We build welding cells for frames, seats and brackets in thin steel. We need our own floor-standing, six-axis arc welding robot arm; the control cabinet and welding source exist already.

1. Volume is 1,000 a year. It is a middle-priced product: cost matters, but not ahead of weld quality.
2. Reach is 1,411 mm from the waist axis to the wrist centre, with 4 kg at the tool flange.
3. The tool may load the roll and bend axes with 10 N m, and the last axis with 2.5 N m.
4. Joint speeds are 210°/s for waist, shoulder and elbow, 420°/s for roll and bend, and 600°/s for the last axis.
5. The waist turns at least 150° each way, the last axis at least 180° each way.
6. The wire tip returns to a taught point within ±0.1 mm.
7. It welds at 350 A and 60% duty with 1.2 mm wire, in shop air up to 40 °C, among spatter and dust.
8. It carries our standard wire feeder: 4 kg, with four M6 threads on 76 x 48 mm in its foot.
9. The torch works inside box-shaped frames. Its cable must not hang in loops that catch on the work or the clamps.
10. When the torch hits something, it gives way by at least 5 mm, stops the robot, and returns to its taught place without tools.
11. Mass is at most 200 kg with feeder and torch. The floor has four M16 anchors on a 300 mm square.
12. The cabinet gives each axis a 200 V three-phase servo output and a 24 V brake output. The arm must hold its posture when power is cut, and still know its joint positions after a three-week shutdown.

## Design

## What loads each axis

The links stretch straight at full reach: 160 + 580 + √(200² + 640²) = 1,411 mm. There, weight and payload ask about 440 N m of the shoulder (J2), an estimate to be tested. By the same estimate the elbow (J3) carries under 150 N m. The waist (J1) lifts no weight; it turns an inertia of about 50 kg m².

The bend axis (J5) holds the tool's 10 N m and about 4 kg of wrist and flange at 0.16 m: 10 + 4 x 9.81 x 0.16 = 16 N m.

## Keeping the cable out of the work

The cable's route decides the layout. It runs from a feeder behind the elbow through a hollow roll axis (J4), beside the forearm, and through a hollow last axis (J6). The forearm is therefore a beam on the right side only, and the cable lies open on its left, where it can be changed without opening a reducer.

| Choice | Taken | Rejected, and why |
|---|---|---|
| Torch cable | 21 mm cable through 50 mm bores | Outside the 200 mm elbow drum, 155° of roll winds up 2.7 rad x 110 mm = 0.3 m. That slack would hang in the work |
| J2 motor | Wound for 5,000 rpm, 126:1 | A 2,000 rpm winding allows only 57:1 at 210°/s: 5.7 x 57 x 0.8 = 260 N m, against 440 |
| J6 motor | On the wrist | Shafts and bevel gears from the elbow would crowd the cable's way. Motor and gearhead weigh 0.78 kg and cost J5 only 1 N m |
| J6 gears | Sprung, split pinion | A plain pair has 0.12 mm of play at 48 mm radius. The tip, 155 mm off the axis, would move 0.39 mm |
| Arm castings | Aluminium | Iron is 2.7 times as heavy, and J2 would have to lift every added kilogram |

J4 and J6 twist the cable by 155 + 205 = 360° over 0.84 m, or 430° a metre on average and up to 480° at worst. Its members are chosen for 500°, which leaves little, so its life in twist has to be tested. It remains a wearing part.

## Six drives

Rated torque is motor torque x ratio x efficiency. On J4 and J5 the drag of the sealed reducers comes off first.

| Axis | Motor, reduction | Rated / peak, N m | Motor speed at the required rate |
|---|---|---|---|
| J1 | 750 W, 4:1 spur gears and 32.54:1 cycloid | 240 / 720 | 4,556 rpm |
| J2 | 1,200 W, 126:1 cycloid | 570 / 1,029 | 4,410 rpm |
| J3 | 550 W, 126:1 cycloid | 260 / 610 | 4,410 rpm |
| J4 | 400 W, 1.6:1 belt, 50:1 strain wave | 38 / 115 | 5,600 rpm |
| J5 | 150 W, 1.67:1 belt, 50:1 strain wave | 20 / 60 | 5,833 rpm |
| J6 | 50 W, 30:1 strain wave, 1.6:1 spur gears | 5.3 / 7.2 | 4,800 rpm |

Motors for J1 to J3 run to 5,000 rpm, the others to 6,000. J2's back-EMF at speed is 38 x 4.41 = 168 V, which leaves 32 V of a 200 V supply for the winding's own drop. The torque left at that speed has to be read from the motor's curve. At peak torque J1 reaches its speed in 3.67 ÷ (720 ÷ 50) = 0.25 s.

On J1 to J5 the reducers' own bearings carry the links; on J6 a thin crossed-roller bearing carries the flange. Six M12 screws hold the lower arm to J2. At 55 kN each they grip 6 x 55,000 x 0.15 x 0.047 = 2,300 N m by friction, against the 1,029 N m peak. Hardened washers spread their load on the aluminium.

The J5 motor sits at the forearm's root and drives a 390 mm belt span, so its weight stays near the elbow. Both pulleys on that long span have two flanges.

## A torch that yields and comes back

Three balls sit in three radial vees at 25 mm radius, pressed home by a spring of about 17.3 N/mm x 18.5 mm = 320 N. Tilting the torch takes 320 x 0.0125 = 4 N m at least and 8 N m at most, or 17 to 34 N at the tip, 236 mm ahead. It yields by 8 mm straight back or by 8° sideways. Three switches in series open the stop circuit. A laminate holder keeps arc voltage off the sensor's metal case.

## Materials and processes at 1,000 a year

| Pieces | Material | Process, and what it asks of the shape |
|---|---|---|
| Base, turret | Cast iron | Sand casting and milling: draft, cores, 2.5 mm of stock on machined faces. No drive has to lift these two |
| Lower arm, elbow, forearm, wrist | Aluminium A356-T6 | Cored sand castings, milled; cast walls from 5 mm, with windows for the cores |
| Tip cover, wrist cover, motor can | PC-ABS V0 | Injection moulding: 2.5 mm walls and draft |
| Cable covers, base lid, connector plate | Mild steel S235 | Laser cutting; flat, powder-coated |
| Feeder bracket | Steel S355 | Laser cutting, one bend |
| Spur gears | 42CrMo4, quenched and tempered | Turned, hobbed last; no later heat distorts the teeth |
| Pulleys, gear cover, sensor case | Aluminium 6061-T6 | Turned or milled |
| Cable sleeves | Acetal | Turned |
| Torch body, neck, nozzle | Brass, copper | Turned; the neck is bent tube |
| Insulating flange, torch holder | Phenolic laminate | Turned; steel inserts carry the tool threads |

Motors, reducers, belts, bearings, seals, switches, feeder and contact tip are bought.

## Power, signals and welding current

Motor and encoder harnesses rise through a 49 mm tube in the waist. They cross J2 and J3 in three conduits and run inside the lower arm. Split entry frames let them pass with their plugs on. Two short links with a plug at each end cross J5, so that the wires which twist most can be replaced alone.

Arc current reaches the feeder through 64 mm² of copper outside the arm, held by five clamps, and the torch through 48 mm². At 60% duty, 350 A heats like 271 A: 5.6 A/mm² in the torch cable. I expect it to run near 100 °C inside, so the gas hoses are of a 120 °C grade.

## Building it and reaching what wears

1. The turret takes the J1 reducer and is bolted to the base from below. The J1 motor, the J2 drive and the lower arm follow.
2. The elbow is built on the bench, its J4 belt tensioned before the case closes, and then bolted to the arm.
3. The forearm and the J5 drive go on. The wrist, meshed on the bench, follows.
4. Harnesses and covers go on, then feeder, sensor and torch.

Diamond pins clock the links on J1 to J5, so a link that was taken off returns to its angle. Mastering holes let each axis be zeroed with a gauge.

## Every target, and the weak spots

| Target | Verdict |
|---|---|
| 1,000 a year, middle price | Processes suit the volume; not costed, which has to be done before release |
| 1,411 mm reach | Met |
| 4 kg payload | Holding met by estimate, welding duty not shown: J2 needs 440 N m at full reach, and its reducer is rated 573 at a mean of 5 rpm, or 30°/s. With the arc on for 60% of the time, that allows 30 ÷ 0.4 = 75°/s on average between welds. Continuous fast duty at full reach is beyond it: at 15 rpm it is rated 412. Starting and stopping add torque to the 440: the mean over a welding cycle has to be worked out, and if it is above the rating, J2 needs a larger reducer |
| Tool moments | Met: 16 of 20 N m on J5; about 22 of 38 on J4, with 8 x 9.81 x 0.08 = 6 N m from the one-sided forearm; J6 has 5.3 N m for the tool's 2.5, and its springs hold the play closed to 3.2 |
| Joint speeds | Met by motor speed, but for J2 at full stretch: it holds 210°/s only briefly, and only if its motor still gives 440 ÷ (126 x 0.8) = 4.4 N m at 4,410 rpm. If its curve shows less, J2 needs a stronger motor |
| Turning ranges | Met: ±170° for ±150°, and ±205° for ±180° |
| ±0.1 mm | To be tested |
| 350 A, 60%, 40 °C, spatter | To be tested for cable temperature and sealing |
| Feeder | Met: four M6 screws through the bracket, on 76 x 48 mm |
| No cable loops | To be tested beside J5, where the cable bends in the open |
| Crash | Travel met, 8 mm against 5; stopping and return accuracy to be tested |
| 200 kg | Not shown yet: by estimate links add up to 181 kg, 5 over my budget of 176. Cables and grease have to be added, and the first robot weighed |
| Floor anchors | Met: four 18 mm holes on 300 mm |
| Cabinet outputs, posture | Outputs met: 200 V motors, a 24 V brake on each. Holding to be tested: J2's brake must bear up to 440 ÷ 126 = 3.5 N m |
| Three weeks without power | Met, with a new battery each year: the encoders draw at most 0.1 mA each, and 5 Ah ÷ (6 x 0.1 mA) = 8,300 h. The battery can't be recharged, so hours without power add up, but on one shift a year has 8,760 - 2,000 = 6,760 of them. Encoders that draw 1 mA would empty it in 830 h, 34 days, and miss the target after 830 - 504 = 326 h |

A full-speed overrun of J2 exceeds its pads, and a cracked casting could drop the arm. Before release J2 needs buffers that stop it from 210°/s at full stretch, with 4 kg on and the motor at peak torque, even if they cost some of its swing. That need is missed, and the model doesn't have such buffers. The energy they must take, their stroke and their force have to be worked out, and so have the seats on turret and lower arm that bear that force.

With the elbow folded and J4 at about 30° to 125°, the forearm's tip passes close to the lower arm's shoulder. J3 therefore meets its pad when the forearm has folded 80° from square to the lower arm. A full-speed overrun crushes the pad by 12 mm, or 6°. That leaves 200 + 580 x cos 86° = 240 mm between the axes of J4 and J2, of which tip and shoulder fill 209. A stop at 87° would leave 200 + 580 x cos 93° = 170 mm, and the tip would strike the arm.

The turret's tower, beside the shoulder, is larger: it reaches up to 120 mm from J2's axis, and the tip 139 mm from J4's, together 259 mm. With J4 near 90° a full-speed overrun can therefore still drive the tip against the tower. Before release J3's stop must come in to 77°, which leaves 200 + 580 x cos 83° = 271 mm. The model still has it at 80°.

One question to the buyer is open: a full-speed overrun of J1 bends its steel stop pin, which is then replaced. If that repair isn't wanted, J1 needs a buffer in place of the pin.

design.py (build123d, millimetres) builds the pieces and their assembly, and ends with product, the parts list, where each made piece names the folder of its shop programs. Its other words: bodies: what moves as one, the first standing still; joins: how the copies of a body hold; joints: a tree, each at 0 in the pose drawn; stops: copies that meet at the end of a range; couples: gears, screws, belts and cables; followers: pushed along until they touch; springs: their two ends; order: each copy with the way it comes from, and how far; show: about six seconds of the product at work; stands: false if it is held, hung or bolted down; mounted: what a wall, door or bench holds; yearly: how many are made in a year; spec: the ratings, loads, sizes and flows of such a product; drives: what moves each axis; tools: tool points with their payload; harnesses: wires and cables with their ends, holds and runs, cut to length. Part 1 of 5:

FILE: design.py
"""Six-axis arc welding robot, 4 kg, 1411 reach, with the torch cable led through forearm and wrist."""
import math
from functools import cache
from typing import NamedTuple

from build123d import *


# ---------------------------------------------------------------- axes and pose
SHOULDER_X, SHOULDER_Z = 160, 430
ARM_LENGTH, ELBOW_OFFSET, FOREARM_LENGTH, WRIST_LENGTH = 580, 200, 640, 220
LEAN, PITCH, BEND = 36, 36, 92  # lower arm back from upright, forearm up from level, wrist down from straight

# Each link has its own frame: x forward, y to the robot's left, z up.
FLOOR = Rot(0, 0, -90)
ARM = FLOOR * Pos(SHOULDER_X, 0, SHOULDER_Z) * Rot(0, -LEAN, 0)
ELBOW = ARM * Pos(0, 0, ARM_LENGTH) * Rot(0, LEAN - PITCH, 0) * Pos(0, 0, ELBOW_OFFSET)
WRIST = ELBOW * Pos(FOREARM_LENGTH, 0, 0) * Rot(0, BEND, 0)
J2, J3, J3_ON_ARM, J5 = (SHOULDER_X, SHOULDER_Z), (0, -ELBOW_OFFSET), (0, ARM_LENGTH), (FOREARM_LENGTH, 0)

# ---------------------------------------------------------------- castings
DRAFT, STOCK, LEAD_IN = 1.5, 2.5, 0.5
EDGE_BREAK = 0.3  # the chamfer on the cut edges that a hand meets; they are drawn square
COVER_Y, COVER_T = -160, 4  # the plane and thickness of the three cable covers
PLATE, PLATE_T, BOLT_SQUARE, BOLT_HOLE = 340, 22, 300, 18  # four M16 floor bolts
BASE_WIDTH, BASE_CORNER, BASE_TOP, BASE_WALL, BASE_PARTING = 324, 140, 150, 10, 12
BOX_X, BOX_HALF = -277, 122
RELIEF_LENGTH, RELIEF_WIDTH, RELIEF_HEIGHT = 190, 14, 4  # under the plate's edges, between its four feet
BOX_FLOOR, DECK_UNDER, DECK_SEAT = 20, 62, 80
DISC_R, DISC_Z, SKIRT_Z, TURRET_FLOOR = 190, 152, 132, 200
TOWER_R, TOWER_RIGHT, TOWER_LEFT = 108, -40, 42
SHOULDER_R, SHOULDER_FACE, SHOULDER_SEAT = 81, -89, -42
TOP_R, TOP_FACE, TOP_SEAT = 66, -112, -88
ARM_FRONT, ARM_REAR, ARM_INNER, ARM_SLANT, ARM_WALL = 16, -108, -70, 15, 8
DRUM_R, DRUM_REAR, DRUM_FRONT = 100, 62, 150
WEB_R, WEB_RIGHT, WEB_LEFT = 80, -86, -10
CASE_R, CASE_FRONT = 48, 130
BEAM_OUTER, BEAM_INNER, BEAM_WALL, TIP_R, NECK_R, NECK_X = -118, -62, 6, 51, 72, 167
WRIST_OUTER, WRIST_INNER, WRIST_FLOOR, WRIST_R = -60, -36, -49, 50
RING_R, RING_REAR, RING_SPLIT, RING_FRONT = 62, 172, 191, 202
POD_R, POD_REAR, CAN_MOUTH, CAN_END = 38, 160, 150, 26

# ---------------------------------------------------------------- drives
PILOT = 4  # depth of the recess that centres a reducer's output
J1_MODULE, J1_PINION, J1_WHEEL, J1_ANGLE, J1_RATIO = 2, 22, 88, 110, 32.54  # J1_ANGLE: the motor's direction from the axis
J1_MOTOR_Z, J1_WHEEL_Z, J1_ROOF = 200, 155, 174
# The waist's lug meets a tough steel pin 1 degree past each end of J1. The drive's peak torque leaves the pin straight (180 MPa). In an overrun at speed
# it bends at 18 to 27 kN, takes up to 490 J in 13 degrees of the waist's turn, and is then replaced
J1_LUG_ANGLE, J1_LUG_T, J1_STOP_R, J1_STOP_Z = J1_ANGLE + 90, 12, 130, 56  # J1_STOP_Z: the mouth of the pin's socket
J1_PIN_D, J1_PIN_LENGTH, J1_SOCKET, J1_PIN_SCREW_Z = 24, 106, 40, 9
J2_RATIO, J2_MOTOR_Y, J3_RATIO, J3_MOTOR_Y = 126, 44, 126, -8
# J3 ends on two urethane pads that are struck square on their faces: the elbow's lug meets the one on the lower arm, and carries the other to the arm's rear ear.
# At full speed and peak torque a pad gives 12 and bears 25 kN; its screws carry none of that. Folded so far, the forearm's tip still clears the arm's shoulder by 30 at any angle of J4, but with J4 near 90 degrees it can strike the turret's tower
J3_STOPS, J3_LUG_ANGLES, J3_LUG_T = (-80, 140), (38, 48), 24  # the lug is a wedge: each of its faces stands half of J3_LUG_T beside its own line through the axis
J3_PAD_R, J3_PAD_Y, J3_PAD_SIZE, J3_PAD_HEIGHT, J3_PAD_PLATE, J3_PAD_HOLES = 118, -101, (40, 22), 24, 3, (-12, 12)
BELT_PITCH, BELT_WIDTH, BELT_BACK = 5, 9, 1.7  # HTD 5M
J4_SMALL, J4_LARGE, J4_CENTRES, J4_ANGLE, J4_RATIO = 30, 48, 126.7, -31, 50  # belt 450-5M
J4_SEAT, J4_FLANGE, J4_OUTPUT, J4_PULLEY, J4_BORE = 136, 152, 170, 65, 50
J5_SMALL, J5_LARGE, J5_CENTRES, J5_ANGLE, J5_RATIO = 18, 30, 390, 172, 50  # belt 900-5M
J5_SEAT, J5_OUTPUT, J5_MOTOR_Y, J5_PULLEY = -75, -57, -88, -93
J6_MODULE, J6_PINION, J6_WHEEL, J6_RATIO = 1.5, 40, 64, 30
J6_SEAT, J6_FLOOR, J6_GEARS, J6_BEARING, J6_END = 168, 177, 179, 194, 212
J6_NIP = 0.2  # the bearing stands so far proud of its seat, so that the retainer clamps it
PLATE_GAUGE = 5  # belt case cover

# ---------------------------------------------------------------- conduits and torch
WELDING_D, TORCH_CABLE_D, CONDUIT_D, ENCODER_D = 21, 21, 13.5, 3
CONDUIT_Y = (-150, -121, -135.5)  # elbow motors, encoders, wrist motors
FOOT_T, SADDLE_T, SADDLE_SPAN = 5, 1.5, 42
SENSOR_SPLIT, SENSOR_WAIST, SENSOR_END = 252, 274, 340
SPRING_FLOOR, HOLDER_BACK, HOLDER_FACE, SENSOR_SEAT, BODY_X, HEAD_X, HEAD_END = 227, 264, 274, 281, 282, 301, 336
SHOCK_TRAVEL = 8  # the torch gives way so far in a crash
LINER_D, LINER_BORE = 4, 1.6  # for 1.2 wire
NECK_D, NECK_START, NECK_KNEE, NECK_RADIUS, NECK_ANGLE, NECK_END = 16, 316, 393, 88, 53, 96

PITCHES = {3: 0.5, 4: 0.7, 5: 0.8, 6: 1, 8: 1.25, 10: 1.5, 12: 1.75, 16: 2}
HEADS = {3: 5.5, 4: 7, 5: 8.5, 6: 10, 8: 13, 10: 16, 12: 18, 16: 24}
CLEAR = {3: 3.4, 4: 4.5, 5: 5.5, 6: 6.6, 8: 9, 10: 11, 12: 13.5}
WASHERS = {4: (4.3, 9, 0.8), 5: (5.3, 10, 1), 8: (8.4, 16, 1.6), 12: (13, 24, 2.5)}  # ISO 7089, 300 HV
KEYS = {3: (1.2, 1.4), 5: (2, 2.3), 6: (2.5, 2.8)}  # DIN 6885, by width: height above the shaft, depth in the hub


# ---------------------------------------------------------------- outlines and drafted bodies
def along(way):
    """The unit vector of "+X", "-Y" and so on."""
    return Vector(*(float(way[-1] == a) for a in "XYZ")) * (-1 if way[0] == "-" else 1)


def point(way, level, spot=(0, 0)):
    """A spot on a plane square to an axis: (y, z) across X, (x, z) across Y, (x, y) across Z."""
    u, v = spot
    return Vector({"X": (level, u, v), "Y": (u, level, v), "Z": (u, v, level)}[way[-1]])


def polar(radius, angle, centre=(0, 0)):
    return centre[0] + radius * math.cos(math.radians(angle)), centre[1] + radius * math.sin(math.radians(angle))


def beside(centre, angle, ahead, aside):
    """A spot ahead of centre along a direction, and aside to the left of it."""
    return polar(aside, angle + 90, polar(ahead, angle, centre))


def ring(pcd, count, first=0, centre=(0, 0)):
    return [polar(pcd / 2, first + 360 * k / count, centre) for k in range(count)]


def corners(*polygon):
    """The corner circles of an anticlockwise polygon of (u, v, radius); hollow corners get a negative radius."""
    circles = []
    for k, (u, v, r) in enumerate(polygon):
        a, b = ((Vector(*polygon[i % len(polygon)][:2]) - Vector(u, v)).normalized() for i in (k - 1, k + 1))
        centre = Vector(u, v) + (a + b) * (r / abs(a.cross(b).Z))
        circles.append((centre.X, centre.Y, math.copysign(r, b.cross(a).Z)))
    return circles


def oblong(u0, u1, v0, v1, r):
    return corners((u0, v0, r), (u1, v0, r), (u1, v1, r), (u0, v1, r))


def rim(way, level, circles, grow=0.0):
    """The outline that runs anticlockwise round circles (u, v, radius) on their tangents, grown all round."""
    if len(circles) == 1:
        return Wire.make_circle(circles[0][2] + grow, Plane(point(way, level, circles[0][:2]), z_dir=along(way[-1])))
    pairs = list(zip(circles, circles[1:] + circles[:1]))
    normals = [math.degrees(math.atan2(b[1] - a[1], b[0] - a[0]) - math.acos((a[2] - b[2]) / math.dist(a[:2], b[:2]))) for a, b in pairs]
    edges = []
    for k, (a, b) in enumerate(pairs):
        start, end = normals[k - 1], normals[k]
        sweep = (end - start) % 360 if a[2] > 0 else -((start - end) % 360)
        arc = [point(way, level, polar(a[2] + grow, t, a)) for t in (start, start + sweep / 2, end)]
        edges += [Edge.make_three_point_arc(*arc), Edge.make_line(arc[2], point(way, level, polar(b[2] + grow, end, b)))]
    return Wire(edges)


def prism(way, circles, start, end, grow=0.0):
    return Solid.extrude(Face(rim(way, start, circles, grow)), along(way[-1]) * (end - start))


def edges_at(shape, way, level):
    return [e for e in shape.edges() if all(abs((e @ t).dot(along(way[-1])) - level) < 0.001 for t in (0, 0.4, 1))]


def slab(way, circles, widest, *ends, grow=0.0, draft=DRAFT):
    """A drafted extrusion that has its outline at the level widest, and runs to one or two ends (level, edge radius)."""
    levels = [level for level, _ in ends]
    levels = sorted(levels + [widest] if len(ends) == 1 or min(levels) < widest < max(levels) else levels)
    solid = Solid.make_loft([rim(way, level, circles, grow - abs(level - widest) * math.tan(math.radians(draft))) for level in levels], ruled=True)
    for level, radius in ends:
        if radius:
            solid = solid.fillet(radius, edges_at(solid, way, level))
    return solid


def spun(way, profile, centre=(0, 0)):
    """A profile of (radius, level) or (radius, level, corner radius), revolved about an axis through centre."""
    spots = [point(way, p[1], (centre[0], centre[1] - p[0])) for p in profile]
    section = Face(Wire.make_polygon(spots))
    for p, spot in zip(profile, spots):
        if len(p) > 2:
            section = section.fillet_2d(p[2], [section.vertices().sort_by_distance(spot)[0]])
    return Solid.revolve(section, 360, Axis(point(way, 0, centre), along(way[-1])))


def rod(way, d, start, end, centre=(0, 0)):
    return Solid.make_cylinder(d / 2, abs(end - start), Plane(point(way, min(start, end), centre), z_dir=along(way[-1])))


def blend(part, other, radius):
    """Adds a body to the part that is being built, with a fillet where the two meet."""
    before = part.part
    add(other)
    fillet(new_edges(before, other, combined=part.part), radius)


def slanted(centre, angle, length, width, r):
    """An oblong whose length lies at an angle."""
    return corners(*((*polar(b * width / 2, angle + 90, polar(a * length / 2, angle, centre)), r) for a, b in ((-1, -1), (1, -1), (1, 1), (-1, 1))))


def grid(us, vs):
    return [(u, v) for u in us for v in vs]


def broken(*profile, edge=LEAD_IN):
    """A turned profile of (radius, z), anticlockwise, with a lead-in on each square outside corner."""
    out = []
    for k, here in enumerate(profile):
        a, b = (Vector(*profile[i % len(profile)]) - Vector(*here) for i in (k - 1, k + 1))
        if here[0] and b.cross(a).Z > 0 and abs(a.dot(b)) < 1e-6 and min(a.length, b.length) > 2.5 * edge:
            out += [(here[0] + v.X * edge / v.length, here[1] + v.Y * edge / v.length) for v in (a, b)]
        else:
            out.append(here)
    return out


# ---------------------------------------------------------------- machined features; way is where the face looks
class Pad(NamedTuple):
    """A face that is milled flat within an outline."""
    name: str
    way: str
    level: float
    outline: list
    height: float = 6

    def solids(self):
        return [prism(self.way, self.outline, self.level, sunk(self, -self.height))]


class Pocket(NamedTuple):
    name: str
    way: str
    level: float
    outline: list
    depth: float

    def solids(self):
        return [prism(self.way, self.outline, self.level, sunk(self, self.depth))]


class Bore(NamedTuple):
    """A round recess; a fit is H7 and has a lead-in."""
    name: str
    way: str
    level: float
    centre: tuple
    d: float
    depth: float
    fit: bool = False

    def solids(self):
        r = self.d / 2
        mouth = [(r + LEAD_IN, 0), (r, LEAD_IN)] if self.fit else [(r, 0)]
        return [spun(self.way, [(a, sunk(self, b)) for a, b in [(0, 0), *mouth, (r, self.depth), (0, self.depth)]], self.centre)]


class LeadIn(NamedTuple):
    """A 60 degree cone in the mouth of a bore, d across at the face."""
    name: str
    way: str
    level: float
    centre: tuple
    d: float

    @property
    def depth(self):
        return self.d / 2 / math.tan(math.radians(30))

    def solids(self):
        return [spun(self.way, [(0, self.level), (self.d / 2, self.level), (0, sunk(self, self.depth))], self.centre)]


class Holes(NamedTuple):
    """Holes that are "drilled" through, "flat" at the bottom, "reamed" or "tapped"."""
    name: str
    way: str
    level: float
    spots: list
    d: float
    depth: float
    kind: str = "drilled"
    fine: float = 0  # a fine pitch

    def solids(self):
        return [spun(self.way, [(r, sunk(self, z)) for r, z in hole_profile(self.d, self.depth, self.kind, self.fine)], spot) for spot in self.spots]


class Stud(NamedTuple):
    """A "tapped", "reamed" or plain "blind" hole in a slanted face, drilled in a jig."""
    at: Vector
    out: Vector
    d: float
    depth: float
    kind: str = "tapped"

    def place(self):
        return Plane(self.at, z_dir=self.out).location

    def solids(self):
        return [spun("Z", [(r, -z) for r, z in hole_profile(self.d, self.depth, "flat" if self.kind == "reamed" else self.kind)]).moved(self.place())]


class Groove(NamedTuple):
    """A groove that is turned round Z."""
    floor: float
    rim: float
    level: float
    width: float

    def solids(self):
        return [spun("Z", [(self.floor, self.level), (self.rim, self.level), (self.rim, self.level + self.width), (self.floor, self.level + self.width)])]


def radial(way, level, centre, r, angle, *hole):
    """A hole that points at an axis from radius r."""
    return Stud(point(way, level, polar(r, angle, centre)), point(way, 0, polar(1, angle)), *hole)


def grease_way(plug, depth):
    """The drilling that goes on behind a plug."""
    return plug._replace(d=plug.d - 2, depth=depth, kind="blind")


def sunk(feature, depth):
    """The level that lies depth under a feature's face."""
    return feature.level + (depth if feature.way[0] == "-" else -depth)


def pilot_hole(d, depth, kind, fine=0):
    """Diameter and depth of the drill that goes before a tap or a reamer."""
    if kind == "tapped":
        pitch = fine or PITCHES[d]
        return round(d - pitch + 0.01, 1), depth + 3 * pitch
    return (d - 0.2, depth + 1) if kind == "reamed" else (d, depth)


def hole_profile(d, depth, kind, fine=0):
    if kind in ("drilled", "flat"):
        return [(0, 0), (d / 2, 0), (d / 2, depth), (0, depth)]
    if kind == "blind":
        return [(0, 0), (d / 2, 0), (d / 2, depth), (0, depth + 0.3 * d)]
    core, deep = pilot_hole(d, depth, kind, fine)
    return [(0, 0), (d / 2, 0), (d / 2, depth), (core / 2, depth), (core / 2, deep), (0, deep + core / 2 * math.tan(math.radians(20)))]


def machine(features):
    """Cuts the features from the part that is being built: faces and recesses first, then the holes."""
    for kinds in ((Pad, Pocket, Bore, LeadIn, Groove), (Holes, Stud)):
        cutters = [solid for feature in features if isinstance(feature, kinds) for solid in feature.solids()]
        if cutters:
            add(cutters, mode=Mode.SUBTRACT, clean=False)


def gate_cuts(centre, angle):
    """The notch through which the conduits pass a wall, and the slot for their grommet."""
    return [Pocket("conduit notch", "-Y", COVER_Y, slanted(centre, angle, 50, 26, 7), 49), Pocket("grommet slot", "-Y", COVER_Y, slanted(centre, angle, 14, 40, 6.5), 49)]


class Entry(NamedTuple):
    """A split cable entry frame over a window that passes the motors' plugs."""
    way: str
    level: float
    frame: tuple
    window: tuple
    screws: list
    leads: list
    grips: tuple  # the diameter of each lead

    def cuts(self, wall):
        u0, u1, v0, v1 = self.frame
        return [Pocket("entry frame face", self.way, sunk(self, -3), oblong(u0 - 3, u1 + 3, v0 - 3, v1 + 3, 11), 3),
                Pocket("plug window", self.way, self.level, oblong(*self.window, 11), wall), Holes("entry frame screws", self.way, self.level, self.screws, 4, wall, "tapped")]


def tie_cuts(way, level, spots):
    return [Holes("tie plate seats", way, level + (4 if way[0] == "+" else -4), spots, 22, 4, "flat"), Holes("tie plate screws", way, level, spots, 4, 8, "tapped")]


# ================================================================ bought drive units: sizes
class Servo(NamedTuple):
    """An AC servo motor: stator, brake and encoder stand behind one another."""
    name: str
    side: float
    corner: float
    flange: float
    lengths: tuple  # stator, brake, encoder
    cap: float
    pilot: tuple  # diameter, height
    pcd: float
    screw: int
    shaft: tuple  # diameter, length, key width (0: a flat)
    sockets: tuple  # block size, the way the plugs or leads leave
    grams: tuple  # stator, rotor, brake, encoder


J1_SERVO = Servo("AC servo motor 200 V 750 W, to 5000 rpm, oil seal, 24 V brake, absolute encoder", 80, 10, 8, (92, 40, 26), 68, (70, 3), 90, 6, (19, 45, 6), (20, (1, 0, 0)), (1700, 600, 600, 150))
J2_SERVO = Servo("AC servo motor 200 V 1200 W, 5.7 N m at 2000 rpm, wound for 5000 rpm (38 V a 1000 rpm), oil seal, 24 V brake, absolute encoder", 130, 18, 12, (78, 38, 30), 90, (110, 5), 145, 8, (19, 45, 6), (26, (0, 1, 0)), (4100, 1500, 1400, 300))
J3_SERVO = Servo("AC servo motor 200 V 550 W, 2.6 N m at 2000 rpm, wound for 5000 rpm (30 V a 1000 rpm), oil seal, 24 V brake, absolute encoder", 130, 18, 12, (64, 38, 26), 80, (110, 5), 145, 8, (19, 45, 6), (24, (0, -1, 0)), (3100, 1100, 1400, 250))
J4_SERVO = Servo("AC servo motor 200 V 400 W, to 6000 rpm, 24 V brake, absolute encoder", 60, 7, 6.5, (78, 34, 24), 52, (50, 3), 70, 5, (14, 30, 5), (20, (1, 0, 0)), (950, 320, 420, 110))
J5_SERVO = Servo("AC servo motor 200 V 150 W, to 6000 rpm, 24 V brake, absolute encoder, with leads", 40, 3, 5, (66, 30, 18), 38, (30, 2.5), 46, 4, (8, 25, 3), (14, (0, 0, 1)), (410, 115, 230, 50))
J6_SERVO = Servo("AC servo motor 200 V 50 W, to 6000 rpm, 24 V brake, absolute encoder, with leads", 40, 3, 5, (42, 30, 18), 38, (30, 2.5), 46, 4, (8, 20, 0), (9, (1, 0, 0)), (250, 70, 230, 50))
J1_MOTOR = polar(J1_MODULE * (J1_PINION + J1_WHEEL) / 2, J1_ANGLE)
J4_MOTOR = polar(J4_CENTRES, J4_ANGLE)
J5_MOTOR = polar(J5_CENTRES, J5_ANGLE, J5)
J6_MOTOR = (0, -J6_MODULE * (J6_PINION + J6_WHEEL) / 2)


class Cycloid(NamedTuple):
    """A cycloidal reducer with its main bearings; depths count from the carrier's face."""
    carrier: float
    length: float
    body: float
    flange: float
    flange_from: float
    flange_to: float
    case_spots: list
    case_screw: int
    carrier_spots: list
    carrier_screw: int
    bore: float
    grease: tuple  # a crank opening, through which grease passes the gears
    dowel: tuple  # place and diameter of the pin that clocks the link


SHOULDER_BOLTS = [polar(v, ARM_SLANT + 90, polar(u, ARM_SLANT)) for u, v in grid((-28, 0, 28), (-41, 41))]
TOP_BOLTS = [polar(38, 120 * group - ARM_SLANT + step) for group in range(3) for step in (-30, 0, 30)]
J1_DRAIN_ANGLE = 100
J1_GEAR = Cycloid(166, 68, 186, 222, 32, SKIRT_Z - DECK_SEAT, ring(204, 8, J1_ANGLE + 22.5), 8, ring(140, 9), 10, 80, (polar(55, J1_DRAIN_ANGLE),), (polar(70, 20), 10))
J2_GEAR = Cycloid(118, 65, 136, 159, 18, 36, ring(148, 16, 11.25), 6, SHOULDER_BOLTS, 12, 35, (polar(48, 2),), (polar(48, 180 + ARM_SLANT), 10))
J3_GEAR = Cycloid(94, 62, 110, 133, 16, 32, ring(122, 16, 11.25), 5, TOP_BOLTS, 8, 35, (polar(34, -75),), (polar(36, 45), 8))
J4_RING, J4_BOLTS = ring(164, 8, 22.5), [polar(38, 30 - 30 * k) for k in range(9)]
J5_RING, J5_BOLTS = ring(79, 8, 22.5), ring(48, 6, 30)
J6_RING = ring(61, 4, 45)
J4_DOWEL, J5_DOWEL, J6_DOWEL = (polar(46, 90), 6), (polar(24, 0), 4), (polar(31, 0), 4)


def about(centre, spots):
    return [(centre[0] + u, centre[1] + v) for u, v in spots]


def dowel_hole(way, level, dowel, centre=(0, 0), spare=0.5):
    """A dowel is two diameters long, and sits half in each piece."""
    place, d = dowel
    return Holes("dowel", way, level, about(centre, [place]), d, d + spare, "reamed")


def motor_cuts(motor, way, level, centre):
    return [Bore("motor pilot", way, level, centre, motor.pilot[0], motor.pilot[1] + 1, True),
            Holes("motor screws", way, level, ring(motor.pcd, 4, 45, centre), motor.screw, 2 * motor.screw + 1, "tapped")]


def cycloid_cuts(gear, centre, face, output, motor_y):
    """The seat of a reducer from the right, and of its input seal from the left."""
    seat = output + gear.flange_to
    return [Bore("reducer flange", "-Y", face, centre, gear.flange + 3, seat - face),
            Bore("reducer pilot", "-Y", seat, centre, gear.body, gear.length + 2 - gear.flange_to, True),
            Bore("input way", "-Y", output + gear.length + 2, centre, 42, 16),
            Holes("reducer screws", "-Y", seat, about(centre, gear.case_spots), gear.case_screw, 16, "tapped"),
            Bore("input seal", "+Y", motor_y - 6, centre, 52, 8, True)]


# ================================================================ base
BASE_PLAN = oblong(-BASE_WIDTH / 2, BASE_WIDTH / 2, -BASE_WIDTH / 2, BASE_WIDTH / 2, BASE_CORNER)
FLOOR_BOLTS = grid((BOLT_SQUARE / 2, -BOLT_SQUARE / 2), (-BOLT_SQUARE / 2, BOLT_SQUARE / 2))
PANEL_SCREWS, LID_SCREWS, TUBE_SCREWS = grid((-109, 109), (28, 78, 128)), grid((-250, -220), (-109, 109)), ring(74, 3)
BASE_TIE, BASE_TIE_Z = (-104, 0), 40  # the boss for a tie plate
J1_STOP = polar(J1_STOP_R, J1_LUG_ANGLE + 180)
BASE_DRAINS = Holes("drains", "+Z", 72, ring(240, 4, 45), 8, 14)  # the casting is screwed to the mill's plate by them
J1_DRAIN_Z = 71
J1_DRAIN = radial("Z", J1_DRAIN_Z, (0, 0), 165, J1_DRAIN_ANGLE, 10, 12)  # old grease leaves from under the reducer
BASE_EARTHS = [Stud(Vector(-238, 84, BOX_FLOOR), along("+Z"), 6, 10), Stud(Vector(-118, 155, PLATE_T), along("+Z"), 6, 10)]  # for the harness and the site's earth, both masked from paint
# An axis is zeroed with a gauge: it is screwed to two mastering holes of one link, and its pin enters a reamed hole of the next.
BASE_PIN = radial("Z", 130, (0, 0), BASE_WIDTH / 2, 0, 6, 6, "reamed")
EARTH_BAR, EARTH_BAR_SIDE, EARTH_BAR_EARS, EARTH_WAYS, EARTH_PITCH = (-246, 14), 9, grid((0,), (-38, 38)), 9, 7  # on the floor of the connector box
BASE_JIG = [grease_way(J1_DRAIN, 110), J1_DRAIN, *BASE_EARTHS, BASE_PIN, Holes("earth bar", "+Z", BOX_FLOOR, about(EARTH_BAR, EARTH_BAR_EARS), 4, 10, "tapped")]
BASE_CUTS = [
    Pad("floor face", "-Z", 0, oblong(-175, 175, -175, 175, 5)),
    Bore("deck underside", "-Z", DECK_UNDER - 4, (0, 0), 166, 4),
    Bore("tube seal", "-Z", DECK_UNDER, (0, 0), 58, 2.7),
    Holes("tube screws", "-Z", DECK_UNDER, TUBE_SCREWS, 5, 10, "tapped"),
    *tie_cuts("-Z", BASE_TIE_Z, [BASE_TIE]),
    Pad("top rim", "+Z", BASE_TOP, oblong(-290, 170, -170, 170, 5)),
    Bore("seat boss", "+Z", DECK_SEAT + PILOT + 4, (0, 0), 200, 4),
    Bore("carrier pilot", "+Z", DECK_SEAT + PILOT, (0, 0), J1_GEAR.carrier, PILOT, True),
    Bore("tube pilot", "+Z", DECK_SEAT, (0, 0), 55, DECK_SEAT - DECK_UNDER + 1, True),
    Holes("carrier screws", "+Z", DECK_SEAT, J1_GEAR.carrier_spots, CLEAR[10], DECK_SEAT - DECK_UNDER),
    dowel_hole("+Z", DECK_SEAT, J1_GEAR.dowel),
    Holes("grease way", "+Z", DECK_SEAT, J1_GEAR.grease, 10, DECK_SEAT - J1_DRAIN_Z + 5, "flat"),
    Holes("stop seat", "+Z", J1_STOP_Z + 4, [J1_STOP], 28, 4, "flat"),
    Holes("stop pin", "+Z", J1_STOP_Z, [J1_STOP], J1_PIN_D, J1_SOCKET, "flat"),
    Holes("stop screw seat", "-Z", 0, [J1_STOP], 22, J1_PIN_SCREW_Z, "flat"),
    Holes("stop screw", "-Z", J1_PIN_SCREW_Z, [J1_STOP], CLEAR[6], J1_STOP_Z - J1_SOCKET - J1_PIN_SCREW_Z),
    Holes("bolt seats", "+Z", PLATE_T + 1, FLOOR_BOLTS, 32, 2, "flat"),
    Holes("floor bolts", "-Z", 0, FLOOR_BOLTS, BOLT_HOLE, PLATE_T),
    Pad("connector face", "-X", BOX_X, oblong(-130, 130, 0, 160, 5)),
    Holes("plate screws", "-X", BOX_X, PANEL_SCREWS, 5, 12, "tapped"),
    Holes("lid screws", "+Z", BASE_TOP, LID_SCREWS, 5, 18, "tapped")]


@cache
def base_outside():
    with BuildPart() as base:
        add(slab("Z", BASE_PLAN, BASE_PARTING, (BASE_TOP + STOCK, 0), grow=1, draft=1.1))
        blend(base, slab("Z", oblong(BOX_X - 5, -20, -BOX_HALF - 1, BOX_HALF + 1, 10), BASE_PARTING, (BASE_TOP + STOCK, 0), draft=1.1), 10)
        add(slab("Z", oblong(-PLATE / 2, PLATE / 2, -PLATE / 2, PLATE / 2, 14), BASE_PARTING, (-STOCK, 0), (PLATE_T, 3)))
        well = BASE_WIDTH / 2 - BASE_WALL
        add(spun("Z", [(0, DECK_SEAT + STOCK), (78, DECK_SEAT + STOCK), (80, DECK_SEAT + PILOT + STOCK), (95, DECK_SEAT + PILOT + STOCK), (97, 72, 4), (well - 3, 72, 8), (well, 160), (0, 160)]), mode=Mode.SUBTRACT)
        add(slab("Z", [(*beside(J1_STOP, J1_LUG_ANGLE, 0, aside), 16.5) for aside in (-16, 16)], 82, (J1_STOP_Z + 2, 2)), mode=Mode.SUBTRACT)  # room for the stop pin to bend
        add([slab("Z", slanted(polar(PLATE / 2, side), side, 2 * RELIEF_WIDTH, RELIEF_LENGTH, 8), -STOCK - 1, (RELIEF_HEIGHT, 2)) for side in (0, 90, 180, 270)], mode=Mode.SUBTRACT)
        add(slab("Z", slanted(polar(124, J1_DRAIN_ANGLE), J1_DRAIN_ANGLE, 68, 18, 4), 68, (79, 3)))  # rib over the grease drain
    return base.part.solid()


@cache
def base_room():
    """Under the deck and in the connector box, open to the floor, the rear and the top."""
    with BuildPart() as room:
        add(spun("Z", [(0, -25), (138, -25), (138, PLATE_T), (152, PLATE_T, 5), (151, DECK_UNDER - STOCK, 8), (24, DECK_UNDER - STOCK), (23, 100), (0, 100)]))
        add(slab("Z", oblong(BOX_X + 17, -120, 9 - BOX_HALF, BOX_HALF - 9, 10), 40, (BOX_FLOOR, 5), (BASE_TOP - 10, 5), draft=1) - rod("Z", 322, 0, 160))
        add(prism("X", oblong(-70, 70, 24, 56, 8), -190, -100))
        add(prism("X", oblong(-100, 100, 28, 130, 10), BOX_X - 30, BOX_X + 30))
        add(prism("Z", oblong(-259, -219, -98, 98, 10), 120, BASE_TOP + 25))
        add(slab("Z", [(*BASE_TIE, 9)], BASE_TIE_Z - STOCK, (DECK_UNDER, 0), draft=-8), mode=Mode.SUBTRACT)
        add(slab("Z", slanted(J1_STOP, J1_LUG_ANGLE, 60, 88, 16), DECK_UNDER, (J1_PIN_SCREW_Z - 2, 4)), mode=Mode.SUBTRACT)  # the boss round the stop pin's socket
    return room.part.solid()


def make_base():
    with BuildPart() as base:
        add(base_outside())
        add(base_room(), mode=Mode.SUBTRACT)
        machine([BASE_DRAINS, *BASE_CUTS, *BASE_JIG])
    return base.part


# ================================================================ turret
TURRET_BOX = corners((-208, 168, 16), (138, 168, 16), (138, 256, 16), (64, 305, 20), (-20, 282, 60), (-208, 282, 16))
TOWER = [(161, 192, 20), (234, 386, 34), (*J2, TOWER_R), (-62, 440, -110), (-165, 282, 25), (-170, 200, 20)]
TURRET_GATE = ((86, 270), 56)  # where the conduits leave, and their direction
TURRET_SILL = 171
TURRET_SCREWS = [(-193, 267), (-193, 184), (50, 184), (123, 184), (124, 247), (107, 242), (-40, 268)]
TURRET_ENTRY = Entry("+Y", TOWER_LEFT - 1.5, (17, 141, 204, 244), (29, 129, 211, 237), grid((23, 135), (211, 237)), grid((92, 118, 40, 66), (224,)), (5, ENCODER_D, 5.7, ENCODER_D))
TURRET_TIE, TURRET_TIE_Y = (-52, 222), -122  # the post for a tie plate
FRONT_PAD = Stud(Vector(205, -115, 237), Vector(*polar(1, 23)).rotate(Axis.X, 90), 8, 16)
REAR_PAD, REAR_PAD_Z, EYE, EYE_Z = (-157, -115), 298, (-160, -58), 286
# A three-leg sling lifts the robot: by the two eyes, and by a third that takes the place of the plug on the tower.
LEFT_EYE, LEFT_EYE_Z = (-12, 167), 184
TOWER_EYE = radial("Y", 4, J2, TOWER_R + 12, 90, 10, 18)
TOWER_BOSS = corners(*((SHOULDER_X + x, z, r) for x, z, r in ((-42, 520, 3), (42, 520, 3), (15, TOWER_EYE.at.Z, 8), (-15, TOWER_EYE.at.Z, 8))))
TOWER_RIB, TOWER_RIB_X = corners((30, 172, 3.5), (118, 172, 3.5), (30, 224, 3.5)), 152  # from the tower's left side down to the disc
J2_OUTLET = radial("Y", 20, J2, TOWER_R, 116, 8, 10)  # old grease leaves behind the reducer
MARK_X, MARK_Z = 235, 287  # the pad for the mastering gauge
TURRET_MARKS = [Stud(Vector(MARK_X, y, MARK_Z), Vector(1, 0, 0), 6, 8) for y in (-10, 18)]
TOWER_MARKS = [polar(91, angle, J2) for angle in (40, 50)]
TURRET_FIXTURE = Holes("fixture holes", "+Z", 182, [(62, 128), (-118, 80)], 8, 17)  # the casting is screwed to the mill's plate by them
J1_GREASE_PLUGS = [Stud(Vector(x, y, 184), along("+Z"), 8, 13) for x, y in ((20, 82), (47, 72))]  # inlet and vent
TURRET_JIG = [FRONT_PAD, *TURRET_MARKS, *J1_GREASE_PLUGS, grease_way(J2_OUTLET, 48), J2_OUTLET, TOWER_EYE]
TURRET_CUTS = [
    Pad("skirt face", "-Z", SKIRT_Z, [(0, 0, 125)]),
    Bore("reducer pilot", "-Z", SKIRT_Z, (0, 0), J1_GEAR.body, 18, True),
    Bore("gear room", "-Z", SKIRT_Z + 18, (0, 0), J1_GEAR.body - 2, J1_ROOF - SKIRT_Z - 18),
    Bore("bearing seat", "-Z", J1_ROOF, (0, 0), 90, 10, True),  # 6814: its outer ring stands still against the mesh's load, is pushed in by hand, and is kept there by its balls
    Bore("bearing relief", "-Z", J1_ROOF + 10, (0, 0), 84, 1),
    Bore("seal seat", "-Z", J1_ROOF + 11, (0, 0), 72, 8, True),
    Bore("tube way", "-Z", J1_ROOF + 19, (0, 0), 60, 10),
    Holes("reducer screws", "-Z", SKIRT_Z, J1_GEAR.case_spots, 8, 18, "tapped"),
    Pocket("sill", "-Y", -DISC_R - 1, oblong(-120, 120, TURRET_SILL, TURRET_SILL + 23, 11), DISC_R - 3 + COVER_Y),
    Pocket("cover face", "-Y", COVER_Y - 4, oblong(-222, 152, TURRET_SILL, 318, 11), 4),
    *gate_cuts(*TURRET_GATE),
    Holes("cover screws", "-Y", COVER_Y, TURRET_SCREWS, 5, 18, "tapped"),
    *tie_cuts("-Y", TURRET_TIE_Y, [TURRET_TIE]),
    Pad("J2 motor face", "+Y", J2_MOTOR_Y, oblong(85, 235, 355, 505, 5)),
    *motor_cuts(J2_SERVO, "+Y", J2_MOTOR_Y, J2),
    *cycloid_cuts(J2_GEAR, J2, TOWER_RIGHT, SHOULDER_SEAT - PILOT, J2_MOTOR_Y),
    Holes("mastering holes", "-Y", TOWER_RIGHT, TOWER_MARKS, 6, 8, "tapped"),
    *TURRET_ENTRY.cuts(10),
    Pocket("J1 motor face", "+Z", J1_MOTOR_Z + 4, slanted(J1_MOTOR, 0, 92, 92, 12), 4),
    *motor_cuts(J1_SERVO, "+Z", J1_MOTOR_Z, J1_MOTOR),
    Bore("pinion room", "+Z", J1_MOTOR_Z - 4, J1_MOTOR, 50, 53),
    Holes("pad seat", "+Z", REAR_PAD_Z + 4, [REAR_PAD], 44, 4, "flat"),
    Holes("pad stud", "+Z", REAR_PAD_Z, [REAR_PAD], 8, 16, "tapped"),
    *(cut for eye, z in ((EYE, EYE_Z), (LEFT_EYE, LEFT_EYE_Z)) for cut in (Holes("eye seat", "+Z", z + 4, [eye], 32, 4, "flat"), Holes("eye bolt", "+Z", z, [eye], 10, 21, "tapped")))]


@cache
def turret_outside():
    nose = [polar(reach, 113, (FRONT_PAD.at.X, FRONT_PAD.at.Z)) for reach in (-30, 28)]
    upright = slab("Y", TOWER, 0, (TOWER_RIGHT, 10), (TOWER_LEFT, 14))
    with BuildPart() as tower:
        add(upright)
        blend(tower, slab("Y", TOWER_BOSS, 0, (-14, 2.5), (22, 2.5)), 5)
        blend(tower, spun("Z", [(0, SKIRT_Z - STOCK), (113, SKIRT_Z - STOCK), (115, 166, 5), (DISC_R - 9, 166, 4), (DISC_R - 8, DISC_Z, 2), (DISC_R, DISC_Z, 2), (DISC_R, 176, 9), (110, 183), (0, 186)]), 10)
        add(slab("X", TOWER_RIB, TOWER_RIB_X, (TOWER_RIB_X - 6, 3), (TOWER_RIB_X + 6, 3)))
    with BuildPart() as turret:
        add(slab("Y", TURRET_BOX, 0, (COVER_Y - STOCK, 0), (36, 8)))
        blend(turret, slab("Z", [(*REAR_PAD, 19)], REAR_PAD_Z + STOCK, (268, 0), draft=-20), 8)
        blend(turret, slab("Z", [(*EYE, 14)], EYE_Z + STOCK, (268, 0), draft=-8), 3)
        blend(turret, slab("Y", corners((100, 174, 15), (136, 174, 30), (*nose[0], 15), (*nose[1], 15), (100, 240, 15)), -20, (-144, 13), draft=0), 3)
        blend(turret, upright, 2)
        add(tower.part)
        add(slab("Y", slanted(J2, 0, 134, 134, 22), 20, (J2_MOTOR_Y + STOCK, 0)))
        add(slab("X", oblong(-22, 30, MARK_Z - 14, MARK_Z + 14, 8), 195, (MARK_X, 3)))
        add(slab("Z", slanted(J1_MOTOR, 0, 86, 86, 13), 172, (J1_MOTOR_Z + STOCK, 0)))
        add(slab("Z", [(*LEFT_EYE, 13)], LEFT_EYE_Z + STOCK, (172, 0), draft=-3))
        add(slab("Z", [(*J1_MOTOR, 33)], 170, (SKIRT_Z + 4, 4)))  # round the J1 pinion
    return turret.part.solid()


@cache
def turret_room():
    """The cable room in box and tower, the gear room under it, and the cored seat of the J2 reducer."""
    inside = corners((-200, 183, 10), (126, 183, 10), (126, 224, 10), (40, 285, 12), (-20, 274, 60), (-200, 274, 10))
    window = corners((-184, 196, 8), (112, 196, 8), (112, 229, 8), (40, 278, 10), (-20, 258, 40), (-184, 258, 8))
    with BuildPart() as room:
        add(slab("Y", inside, 0, (COVER_Y + 12, 4), (28, 5), draft=1))
        add(prism("Y", window, COVER_Y - 25, COVER_Y + 20))
        add(slab("Y", corners((-150, 190, 10), (170, 190, 10), (244, 358, 7), (152, 334, 90), (52, 390, 7), (10, 324, 60), (-150, 298, 10)), 0, (TOWER_RIGHT + 8, 5), (TOWER_LEFT - 9, 5)))
        add(slab("Y", corners((100, 186, 8), (138, 186, 8), (186, 212, 8), (174, 244, 8), (128, 236, 8), (100, 215, 8)), -20, (-100, 6)))
        add(slab("Y", corners((50, 232, 8), (122, 200, 8), (122, 251, 8), (50, 296, 12)), -20, (-102, 5)))
        add(spun("Z", [(0, 170), (58, 170), (54, TURRET_FLOOR, 6), (0, TURRET_FLOOR)]), mode=Mode.SUBTRACT)
        add(spun("Z", [(0, 105), (89, 105), (88, J1_ROOF - 3, 4), (27, J1_ROOF - 3), (27, 215), (0, 215)]))
        add([rod("Z", 16, 170, 300, (TURRET_TIE[0], TURRET_TIE_Y + 12)), rod("Y", 13, TURRET_TIE_Y - STOCK, TURRET_TIE_Y + 12, TURRET_TIE)], mode=Mode.SUBTRACT)
        add(spun("Y", [(0, -65), (77, -65), (78, TOWER_RIGHT + 1), (78, -13), (65, -13), (65, 18, 3), (18, 18), (18, 44), (17, 70), (0, 70)], J2))
    return room.part


def make_turret():
    with BuildPart() as turret:
        add(turret_outside())
        add(turret_room(), mode=Mode.SUBTRACT)
        machine([TURRET_FIXTURE, *TURRET_CUTS, *TURRET_JIG])
    return turret.part


# ================================================================ lower arm
def stop_seat(centre, angle, aside):
    """The seat of a J3 pad, aside of the line at angle through the axis."""
    return Plane(point("Y", J3_PAD_Y, beside(centre, angle, J3_PAD_R, aside)), x_dir=point("Y", 0, polar(1, angle)), z_dir=point("Y", 0, polar(1, angle + 90)))


def stop_threads(face):
    return [Stud(face.origin + face.x_dir * x, face.z_dir, 4, 11) for x in J3_PAD_HOLES]


ARM_SIDE = [(0, 0, SHOULDER_R), (ARM_FRONT + 250, 225, -250), (ARM_FRONT + 90, 445, -90), (*J3_ON_ARM, TOP_R), (-22, 465, 90), (ARM_REAR + 300, 235, 300)]
ARM_PROFILE = corners((SHOULDER_FACE, -150, 9), (-47, -150, 9), (-47, 110, 250), (ARM_INNER, 220, 250), (ARM_INNER, 345, 150), (-91, 420, 120), (-91, 720, 9), (TOP_FACE, 720, 9),
                      (TOP_FACE, 540, 50), (COVER_Y - STOCK, 486, 25), (COVER_Y - STOCK, 108, 30), (SHOULDER_FACE, 40, 60))
ARM_GATES = [((-26, 148), 90 + ARM_SLANT), ((-52, 450), 90 - ARM_SLANT)]
ARM_SCREWS = [(-86, 134), (8, 162), (-97, 250), (5, 250), (-99, 352), (5, 352), (-101, 462), (5, 434)]
ARM_STOPS, STOP_FACE = [line + stop for line, stop in zip(J3_LUG_ANGLES, J3_STOPS)], J3_LUG_T / 2 + J3_PAD_HEIGHT  # where the lug's lines then lie, and how far the arm's faces stand from them
ARM_BUTTRESS = corners(*((*beside(J3_ON_ARM, ARM_STOPS[0], ahead, -STOP_FACE - back), 4) for ahead, back in ((68, 0), (70, 49), (97, 72), (142, 7), (142, 0))))
ARM_EAR = corners(*((*beside(J3_ON_ARM, ARM_STOPS[1], ahead, STOP_FACE + back), 4) for ahead, back in ((80, 0), (137, 0), (134, 10), (108, 56), (80, 40))))
ARM_PAD = stop_seat(J3_ON_ARM, ARM_STOPS[0], -STOP_FACE)
GREASE_WAYS = [Holes("J2 grease way", "-Y", SHOULDER_FACE + 3, J2_GEAR.grease, 6, 47), Holes("J3 grease way", "-Y", TOP_FACE + 3, about(J3_ON_ARM, J3_GEAR.grease), 6, 24)]
GREASE_PLUGS = [Stud(point("Y", way.level, way.spots[0]), along("-Y"), 8, 10) for way in GREASE_WAYS]
ARM_PINS = [radial("Y", -68, (0, 0), SHOULDER_R, -20, 6, 8, "reamed"), radial("Y", -101.5, J3_ON_ARM, TOP_R + 0.5, 0, 6, 8, "reamed")]
J2_WASHER_Y, J3_WASHER_Y = -73.5, -102.4
ARM_CUTS = [
    Pad("cover face", "-Y", COVER_Y, oblong(-125, 60, 95, 500, 5)),
    *(cut for gate in ARM_GATES for cut in gate_cuts(*gate)),
    Holes("cover screws", "-Y", COVER_Y, ARM_SCREWS, 5, 15, "tapped"),
    Holes("J2 washer seats", "-Y", SHOULDER_FACE, SHOULDER_BOLTS, 24.5, J2_WASHER_Y - SHOULDER_FACE, "flat"),
    Holes("J3 washer seats", "-Y", TOP_FACE, about(J3_ON_ARM, TOP_BOLTS), 16.5, J3_WASHER_Y - TOP_FACE, "flat"),
    Pad("J2 face", "+Y", SHOULDER_SEAT, [(0, 0, 76)]),
    Pad("J3 face", "+Y", TOP_SEAT, [(*J3_ON_ARM, 60)]),
    Bore("J2 pilot", "+Y", SHOULDER_SEAT, (0, 0), J2_GEAR.carrier, PILOT, True),
    Bore("J3 pilot", "+Y", TOP_SEAT, J3_ON_ARM, J3_GEAR.carrier, PILOT, True),
    dowel_hole("+Y", SHOULDER_SEAT - PILOT, J2_GEAR.dowel), dowel_hole("+Y", TOP_SEAT - PILOT, J3_GEAR.dowel, J3_ON_ARM)]
ARM_BOLT_HOLES = [Holes("J2 screws", "+Y", SHOULDER_SEAT - PILOT, SHOULDER_BOLTS, CLEAR[12], 31), Holes("J3 screws", "+Y", TOP_SEAT - PILOT, about(J3_ON_ARM, TOP_BOLTS), CLEAR[8], 12)]


@cache
def arm_outside():
    with BuildPart() as arm:
        add(slab("Y", ARM_SIDE, -170, (-30, 0), grow=1.5, draft=1.1))
        side, profile = arm.part, prism("X", ARM_PROFILE, -150, 150)
        add(profile, mode=Mode.INTERSECT)
        fillet(new_edges(side, profile, combined=arm.part), 9)
        add(slab("Y", [(0, 0, 70)], -60, (SHOULDER_SEAT + STOCK, 0)))
        add(slab("Y", [(*J3_ON_ARM, 55)], -100, (TOP_SEAT + STOCK, 0)))
        for stop in (ARM_BUTTRESS, ARM_EAR):
            add(slab("Y", stop, J3_PAD_Y, (J3_PAD_Y - 13, 2), (J3_PAD_Y + 11.5, 1), draft=0))
        # the scoops in which the conduits swing
        add(slab("Y", [(0, 0, 66), (0, 126, 14), (-62, 109, 14)], SHOULDER_FACE, (SHOULDER_FACE + 3, 5), (-175, 0), draft=-1.5), mode=Mode.SUBTRACT)
        add(slab("Y", [(*J3_ON_ARM, 52), (-78, 487, 14), (-10, 469, 14)], TOP_FACE, (TOP_FACE + 3, 5), (-175, 0), draft=-1.5), mode=Mode.SUBTRACT)
    return arm.part.solid()


@cache
def arm_room():
    """The hollow between the two conduit gates, and its window."""
    with BuildPart() as room:
        add(prism("Y", corners((-91, 144, 10), (8, 171, 10), (8, 420, 10), (-102, 450, 10), (-99, 230, 200)), COVER_Y + 12, -40))
        add(prism("X", ARM_PROFILE, -150, 150, -ARM_WALL), mode=Mode.INTERSECT)
        fillet([e for e in room.edges() if e.bounding_box().min.Y > -110], 5)
        add(prism("Y", corners((-80, 150, 10), (-6, 170, 10), (-6, 421, 10), (-89, 443, 10)), COVER_Y - 25, COVER_Y + 20))
    return room.part.solid()


def make_lower_arm():
    with BuildPart() as arm:
        add(arm_outside())
        add(arm_room(), mode=Mode.SUBTRACT)
        machine([*GREASE_WAYS, *ARM_CUTS, *ARM_BOLT_HOLES, *GREASE_PLUGS, *ARM_PINS, *stop_threads(ARM_PAD)])
    return arm.part


# ================================================================ elbow housing
WEB = [(*J3, WEB_R), (100, -156, 44), (126, -36, 16), (84, -36, 16), (34, -84, -32)]
ELBOW_BOX = corners((33, -46, 14), (153, -133, 11), (153, 95, 14), (33, 95, 14))
BELT_CASE = [(0, 0, 78), (*J4_MOTOR, CASE_R)]
MOTOR_LUG_R, MOTOR_LUG_Y = 9.5, -34  # round the threads under the J3 motor's corners
ELBOW_GATE = ((102, -74), 54)
ELBOW_SCREWS = [(140, 82), (47, 82), (47, -37), (125, -92), (140, -104)]
ELBOW_ENTRY = Entry("-X", 38.5, (-151, -107, -28, 76), (-146, -112, -16, 64), grid((-143, -115), (-21, 69)), grid((-140, -118), (56, 24, -8)), (5.1, 4.2, 5, 6.6, ENCODER_D, ENCODER_D))
CASE_SCREWS = [polar(91, angle) for angle in (20, 75, 130, 215)]
SLIDE_SCREWS = [polar(40, angle, J4_MOTOR) for angle in (-110, -20, 70)]
POST, POST_LENGTH = (-60, -3), 60  # holds the J3 and J4 leads clear of the lower arm
BRACKET_SCREWS = grid((-28, -4, 20), (-75,))
J3_LUG = corners(*((*beside(J3, J3_LUG_ANGLES[face], ahead, (face - 0.5) * J3_LUG_T), 4) for face, ahead in ((0, 94), (0, 166), (1, 152), (1, 94))))
ELBOW_PAD = stop_seat(J3, J3_LUG_ANGLES[1], J3_LUG_T / 2)
BELT_PLUG, DRUM_PLUG = (120, -54), radial("X", 143.5, (0, 0), DRUM_R, -78, 5, 13)  # the drum's is a spare thread for a cable clip
AIR_PORT = Stud(Vector(150.2, -115, -15), along("+X"), 10, 11)  # a plugged way out of the cable box, for a user's air line
WEB_MARKS = [polar(90, angle, J3) for angle in (2, -8)]
DRUM_MARKS = [radial("X", x, (0, 0), DRUM_R, 90, 6, 8) for x in (106, 122)]
J3_OUTLET = radial("Y", -29, J3, WEB_R, 200, 8, 10)  # old grease leaves behind the reducer
ELBOW_JIG = [*DRUM_MARKS, grease_way(J3_OUTLET, 33), J3_OUTLET, DRUM_PLUG, AIR_PORT, *stop_threads(ELBOW_PAD)]

ELBOW_CUTS = [
    Pad("cover face", "-Y", COVER_Y, oblong(25, 160, -140, 100, 5)),
    *gate_cuts(*ELBOW_GATE),
    Holes("cover screws", "-Y", COVER_Y, ELBOW_SCREWS, 5, 15, "tapped"),
    Bore("J3 motor face", "+Y", J3_MOTOR_Y + 4, J3, J3_SERVO.pcd + 2 * MOTOR_LUG_R + 4, 4),
    *motor_cuts(J3_SERVO, "+Y", J3_MOTOR_Y, J3),
    *cycloid_cuts(J3_GEAR, J3, WEB_RIGHT, TOP_SEAT - PILOT, J3_MOTOR_Y),
    Holes("mastering holes", "-Y", WEB_RIGHT, WEB_MARKS, 6, 8, "tapped"),
    Bore("ring face", "+X", DRUM_FRONT + 5, (0, 0), 204, 5),
    Bore("J4 flange", "+X", DRUM_FRONT, (0, 0), 178, DRUM_FRONT - J4_SEAT),
    Bore("J4 pilot", "+X", J4_SEAT, (0, 0), 140, 46, True),
    Holes("ring screws", "+X", J4_SEAT, J4_RING, 6, 18, "tapped"),
    Holes("belt gauge plug", "+X", CASE_FRONT, [BELT_PLUG], 8, 12, "tapped"),
    Pocket("belt case face", "-X", DRUM_REAR - 7, [(0, 0, DRUM_R + 1), (*J4_MOTOR, CASE_R + 4)], 7),
    Holes("case screws", "-X", DRUM_REAR, CASE_SCREWS + SLIDE_SCREWS, 5, 13, "tapped"),
    Holes("harness post", "-X", DRUM_REAR, [POST], 4, 10, "tapped"),
    Holes("bracket screws", "-X", DRUM_REAR, BRACKET_SCREWS, 8, 18, "tapped"),
    *ELBOW_ENTRY.cuts(10)]


@cache
def elbow_outside():
    with BuildPart() as box:
        add(slab("Y", ELBOW_BOX, 0, (COVER_Y - STOCK, 0), (-25, 0)) - prism("Z", oblong(0, DRUM_REAR - STOCK, -DRUM_R - 2, 0, 1), -150, 150))
        blend(box, slab("Y", WEB, 0, (WEB_RIGHT, 6), (WEB_LEFT, 4)), 6)
        blend(box, slab("Y", J3_LUG, WEB_RIGHT + 4, (J3_PAD_Y - 11, 1.5), draft=0), 3)
    with BuildPart() as elbow:
        add(spun("X", [(0, DRUM_REAR - STOCK), (DRUM_R, DRUM_REAR - STOCK), (DRUM_R, DRUM_FRONT + 4, 7), (0, DRUM_FRONT + 4)]))
        blend(elbow, slab("X", BELT_CASE, DRUM_REAR - STOCK, (CASE_FRONT, 10)), 8)
        blend(elbow, slab("X", corners((-40, -160, 8), (-12, -160, 8), (0, -112, 40), (60, -80, 8), (-40, -60, 8)), 112, (66, 6), (139, 6)), 6)  # gusset under the drum
        add(box.part)
        add(slab("Y", [(*J3, WEB_R - 1.5)], WEB_LEFT - 6, (J3_MOTOR_Y + STOCK, 0)))
        add([slab("Y", [(*lug, MOTOR_LUG_R)], J3_MOTOR_Y + STOCK, (MOTOR_LUG_Y, 3)) for lug in ring(J3_SERVO.pcd, 4, 45, J3)])
        hollow = slab("Y", [(105, -162, 27), (122, -100, 10), (88, -76, 10)], -20, (WEB_RIGHT + 10, 6), (-20, 4)) - rod("X", 180, 0, 200)
        add([hollow, slab("Y", [(105, -162, 23), (118, -114, 10), (92, -114, 10)], -40, (64, 0), draft=-1)], mode=Mode.SUBTRACT)  # the web is open to the left
    return elbow.part.solid()


@cache
def elbow_room():
    """The cable box, the belt case and the cored reducer seats."""
    inside = corners((46, -23, 8), (62, -29, 8), (143, -88, 8), (143, 85, 8), (46, 85, 8))
    with BuildPart() as room:
        add(prism("Y", inside, COVER_Y + 12, -60) - rod("X", 2 * DRUM_R - 4, 0, 200) - prism("Z", oblong(0, DRUM_REAR + 7, -DRUM_R - 8, 0, 6), -150, 150))
        add(slab("Y", corners((56, -21, 8), (131, -76, 8), (131, 74, 8), (56, 74, 8)), COVER_Y + 20, (COVER_Y - 25, 0)))
        add(spun("X", [(0, 35), (46, 35), (46, 93), (67, 93, 3), (67, J4_SEAT + 3), (86, J4_SEAT + 3), (86, 175), (0, 175)]))
        add(slab("X", [(0, 0, 52), (*J4_MOTOR, 31)], DRUM_REAR, (35, 0), (85, 3)))
        add(spun("X", [(0, 70), (29, 70), (29, 86), (38, 95), (38, CASE_FRONT - 9, 6), (0, CASE_FRONT - 9)], J4_MOTOR))
        add(spun("Y", [(0, -110), (64, -110), (65, WEB_RIGHT + 1), (65, -63), (52, -63), (52, -31, 3), (18, -31), (18, 15), (0, 15)], J3))
    return room.part


def make_elbow_housing():
    with BuildPart() as elbow:
        add(elbow_outside())
        add(elbow_room(), mode=Mode.SUBTRACT)
        machine([*ELBOW_CUTS, *ELBOW_JIG])
    return elbow.part


# ================================================================ forearm
# x, underside, top, left face below and above, corner radii on the left below and above
FOREARM_ROWS = [(201, -64, 90, 62, 62, 58, 42), (220, -64, 93, 59, 61, 58, 36), (250, -62, 94, 46, 56, 57, 31), (290, -52, 91, 6, 36, 46, 28),
                (340, -45, 86, -31, -14, 32, 26), (400, -32, 75, -52, -46, 22, 22), (460, -28, 64, -60, -59, 18, 18), (520, -32, 55, -63, -63, 14, 14),
                (570, -42, 51, -63, -63, 12, 12), (605, -45, 49, -63, -63, 11, 11), (628, -47, 48, -63, -63, 10, 10), (640, -48, 48, -63, -63, 10, 10)]
ROOT_SEAT, BEAM_REAR = 186, 194
MOTOR_COVER = corners((201, 20, 10), (222, -60, 10), (357, -39, 10), (353, 81, 10), (213, 89, 10))
MOTOR_COVER_SCREWS = [(209, 20), (229, -51), (349, -32), (345, 74), (221, 81)]
PLUG_COVER = corners((413, -14, 8), (531, -16, 8), (529, 50, 8), (413, 66, 8))
PLUG_COVER_SCREWS = [(421, -6), (523, -8), (521, 43), (421, 57)]
TIP_SCREWS, TAIL_SCREWS = [(683, 0), (598, 40), (598, -36)], grid((584,), (-11, 15))
J5_SLIDES = [(224, 48), (299, 48)]
J5_PLATE = corners((216, 32, 6), (308, 32, 6), (308, 62, 6), (280, 77, 6), (234, 77, 6), (216, 62, 6))
BEAM_TIES = [(299, 4), (444, 12), (500, 12)]  # the bosses for the tie plates
TROUGH_R, TROUGH_WALL, WIRE_WINDOW = 46, 5, oblong(208, 272, -20, 14, 12)  # the wrist's wires come in by the window
TROUGH_SEAM = oblong(-22, 70, -70, 27, 5)  # on the left and below, the trough's wall and the outer wall are one
RIB_TIE_Y, BEAM_TIE_Y = -92, -82
FOREARM_MARKS = [radial("X", 181, (0, 0), NECK_R, 90, 6, 8, "reamed"), *(radial("Y", -84, J5, TIP_R, angle, 4, 6) for angle in (-8, 8))]  # mastering: the pin of J4, the gauge of J5
# The casting is screwed to the mill's plate by four holes in its inner wall; they are then tapped and plugged
BEAM_PLUGS = [Stud(Vector(*mouth), along("+Y"), 8, 10) for mouth in ((325, -44.5, -8), (440, -56, 40), (505, -62.4, 33), (472, -60.3, 2))]
BEAM_FIXTURE = Holes("fixture holes", "+Y", -40, [(plug.at.X, plug.at.Z) for plug in BEAM_PLUGS], 6, 32)
HOOD_PLUG, NECK_PLUG = Stud(Vector(222, -64, -62.8), along("-Z"), 6, 8), radial("X", 218, (0, 0), NECK_R - 0.8, -70, 6, 8)  # spare threads for cable clips
FOREARM_JIG = [*FOREARM_MARKS, *BEAM_PLUGS, HOOD_PLUG, NECK_PLUG]
FOREARM_CUTS = [
    Pad("cover face", "-Y", BEAM_OUTER, oblong(175, 700, -75, 100, 5)),
    Pocket("J5 motor ledge", "-Y", J5_MOTOR_Y - 5, [(u, v, r + 1) for u, v, r in J5_PLATE], 5),
    Holes("motor plate screws", "-Y", J5_MOTOR_Y, J5_SLIDES, 4, 10, "tapped"),
    *tie_cuts("-Y", BEAM_TIE_Y, BEAM_TIES[1:]), *tie_cuts("-Y", RIB_TIE_Y, BEAM_TIES[:1]),
    Holes("cover screws", "-Y", BEAM_OUTER, MOTOR_COVER_SCREWS + PLUG_COVER_SCREWS + TIP_SCREWS, 4, 9, "tapped"),
    Holes("tip cover's tail screws", "-Y", BEAM_OUTER, TAIL_SCREWS, 3, 7, "tapped"),
    Bore("J5 face", "+Y", BEAM_INNER + 4, J5, 2 * TIP_R + 2, 4),
    Bore("J5 flange", "+Y", BEAM_INNER, J5, 89, BEAM_INNER - J5_SEAT),
    Bore("J5 pilot", "+Y", J5_SEAT, J5, 70, 21, True),
    Holes("J5 screws", "+Y", J5_SEAT, about(J5, J5_RING), 4, 11, "tapped"),
    Pad("J4 face", "-X", NECK_X, [(0, 0, NECK_R + 4)]),
    Bore("J4 pilot", "-X", NECK_X, (0, 0), 120, J4_OUTPUT - NECK_X, True),
    Bore("sleeve collar", "-X", J4_OUTPUT, (0, 0), 62, 3),
    Bore("cable way", "-X", J4_OUTPUT + 3, (0, 0), 54, 18),
    dowel_hole("-X", J4_OUTPUT, J4_DOWEL),
    Holes("J4 screws", "-X", J4_OUTPUT, J4_BOLTS, CLEAR[6], 19)]
ROOT_FACE = Bore("screw seat", "-X", ROOT_SEAT, (0, 0), 88, 8)  # cut from behind, through the cable way
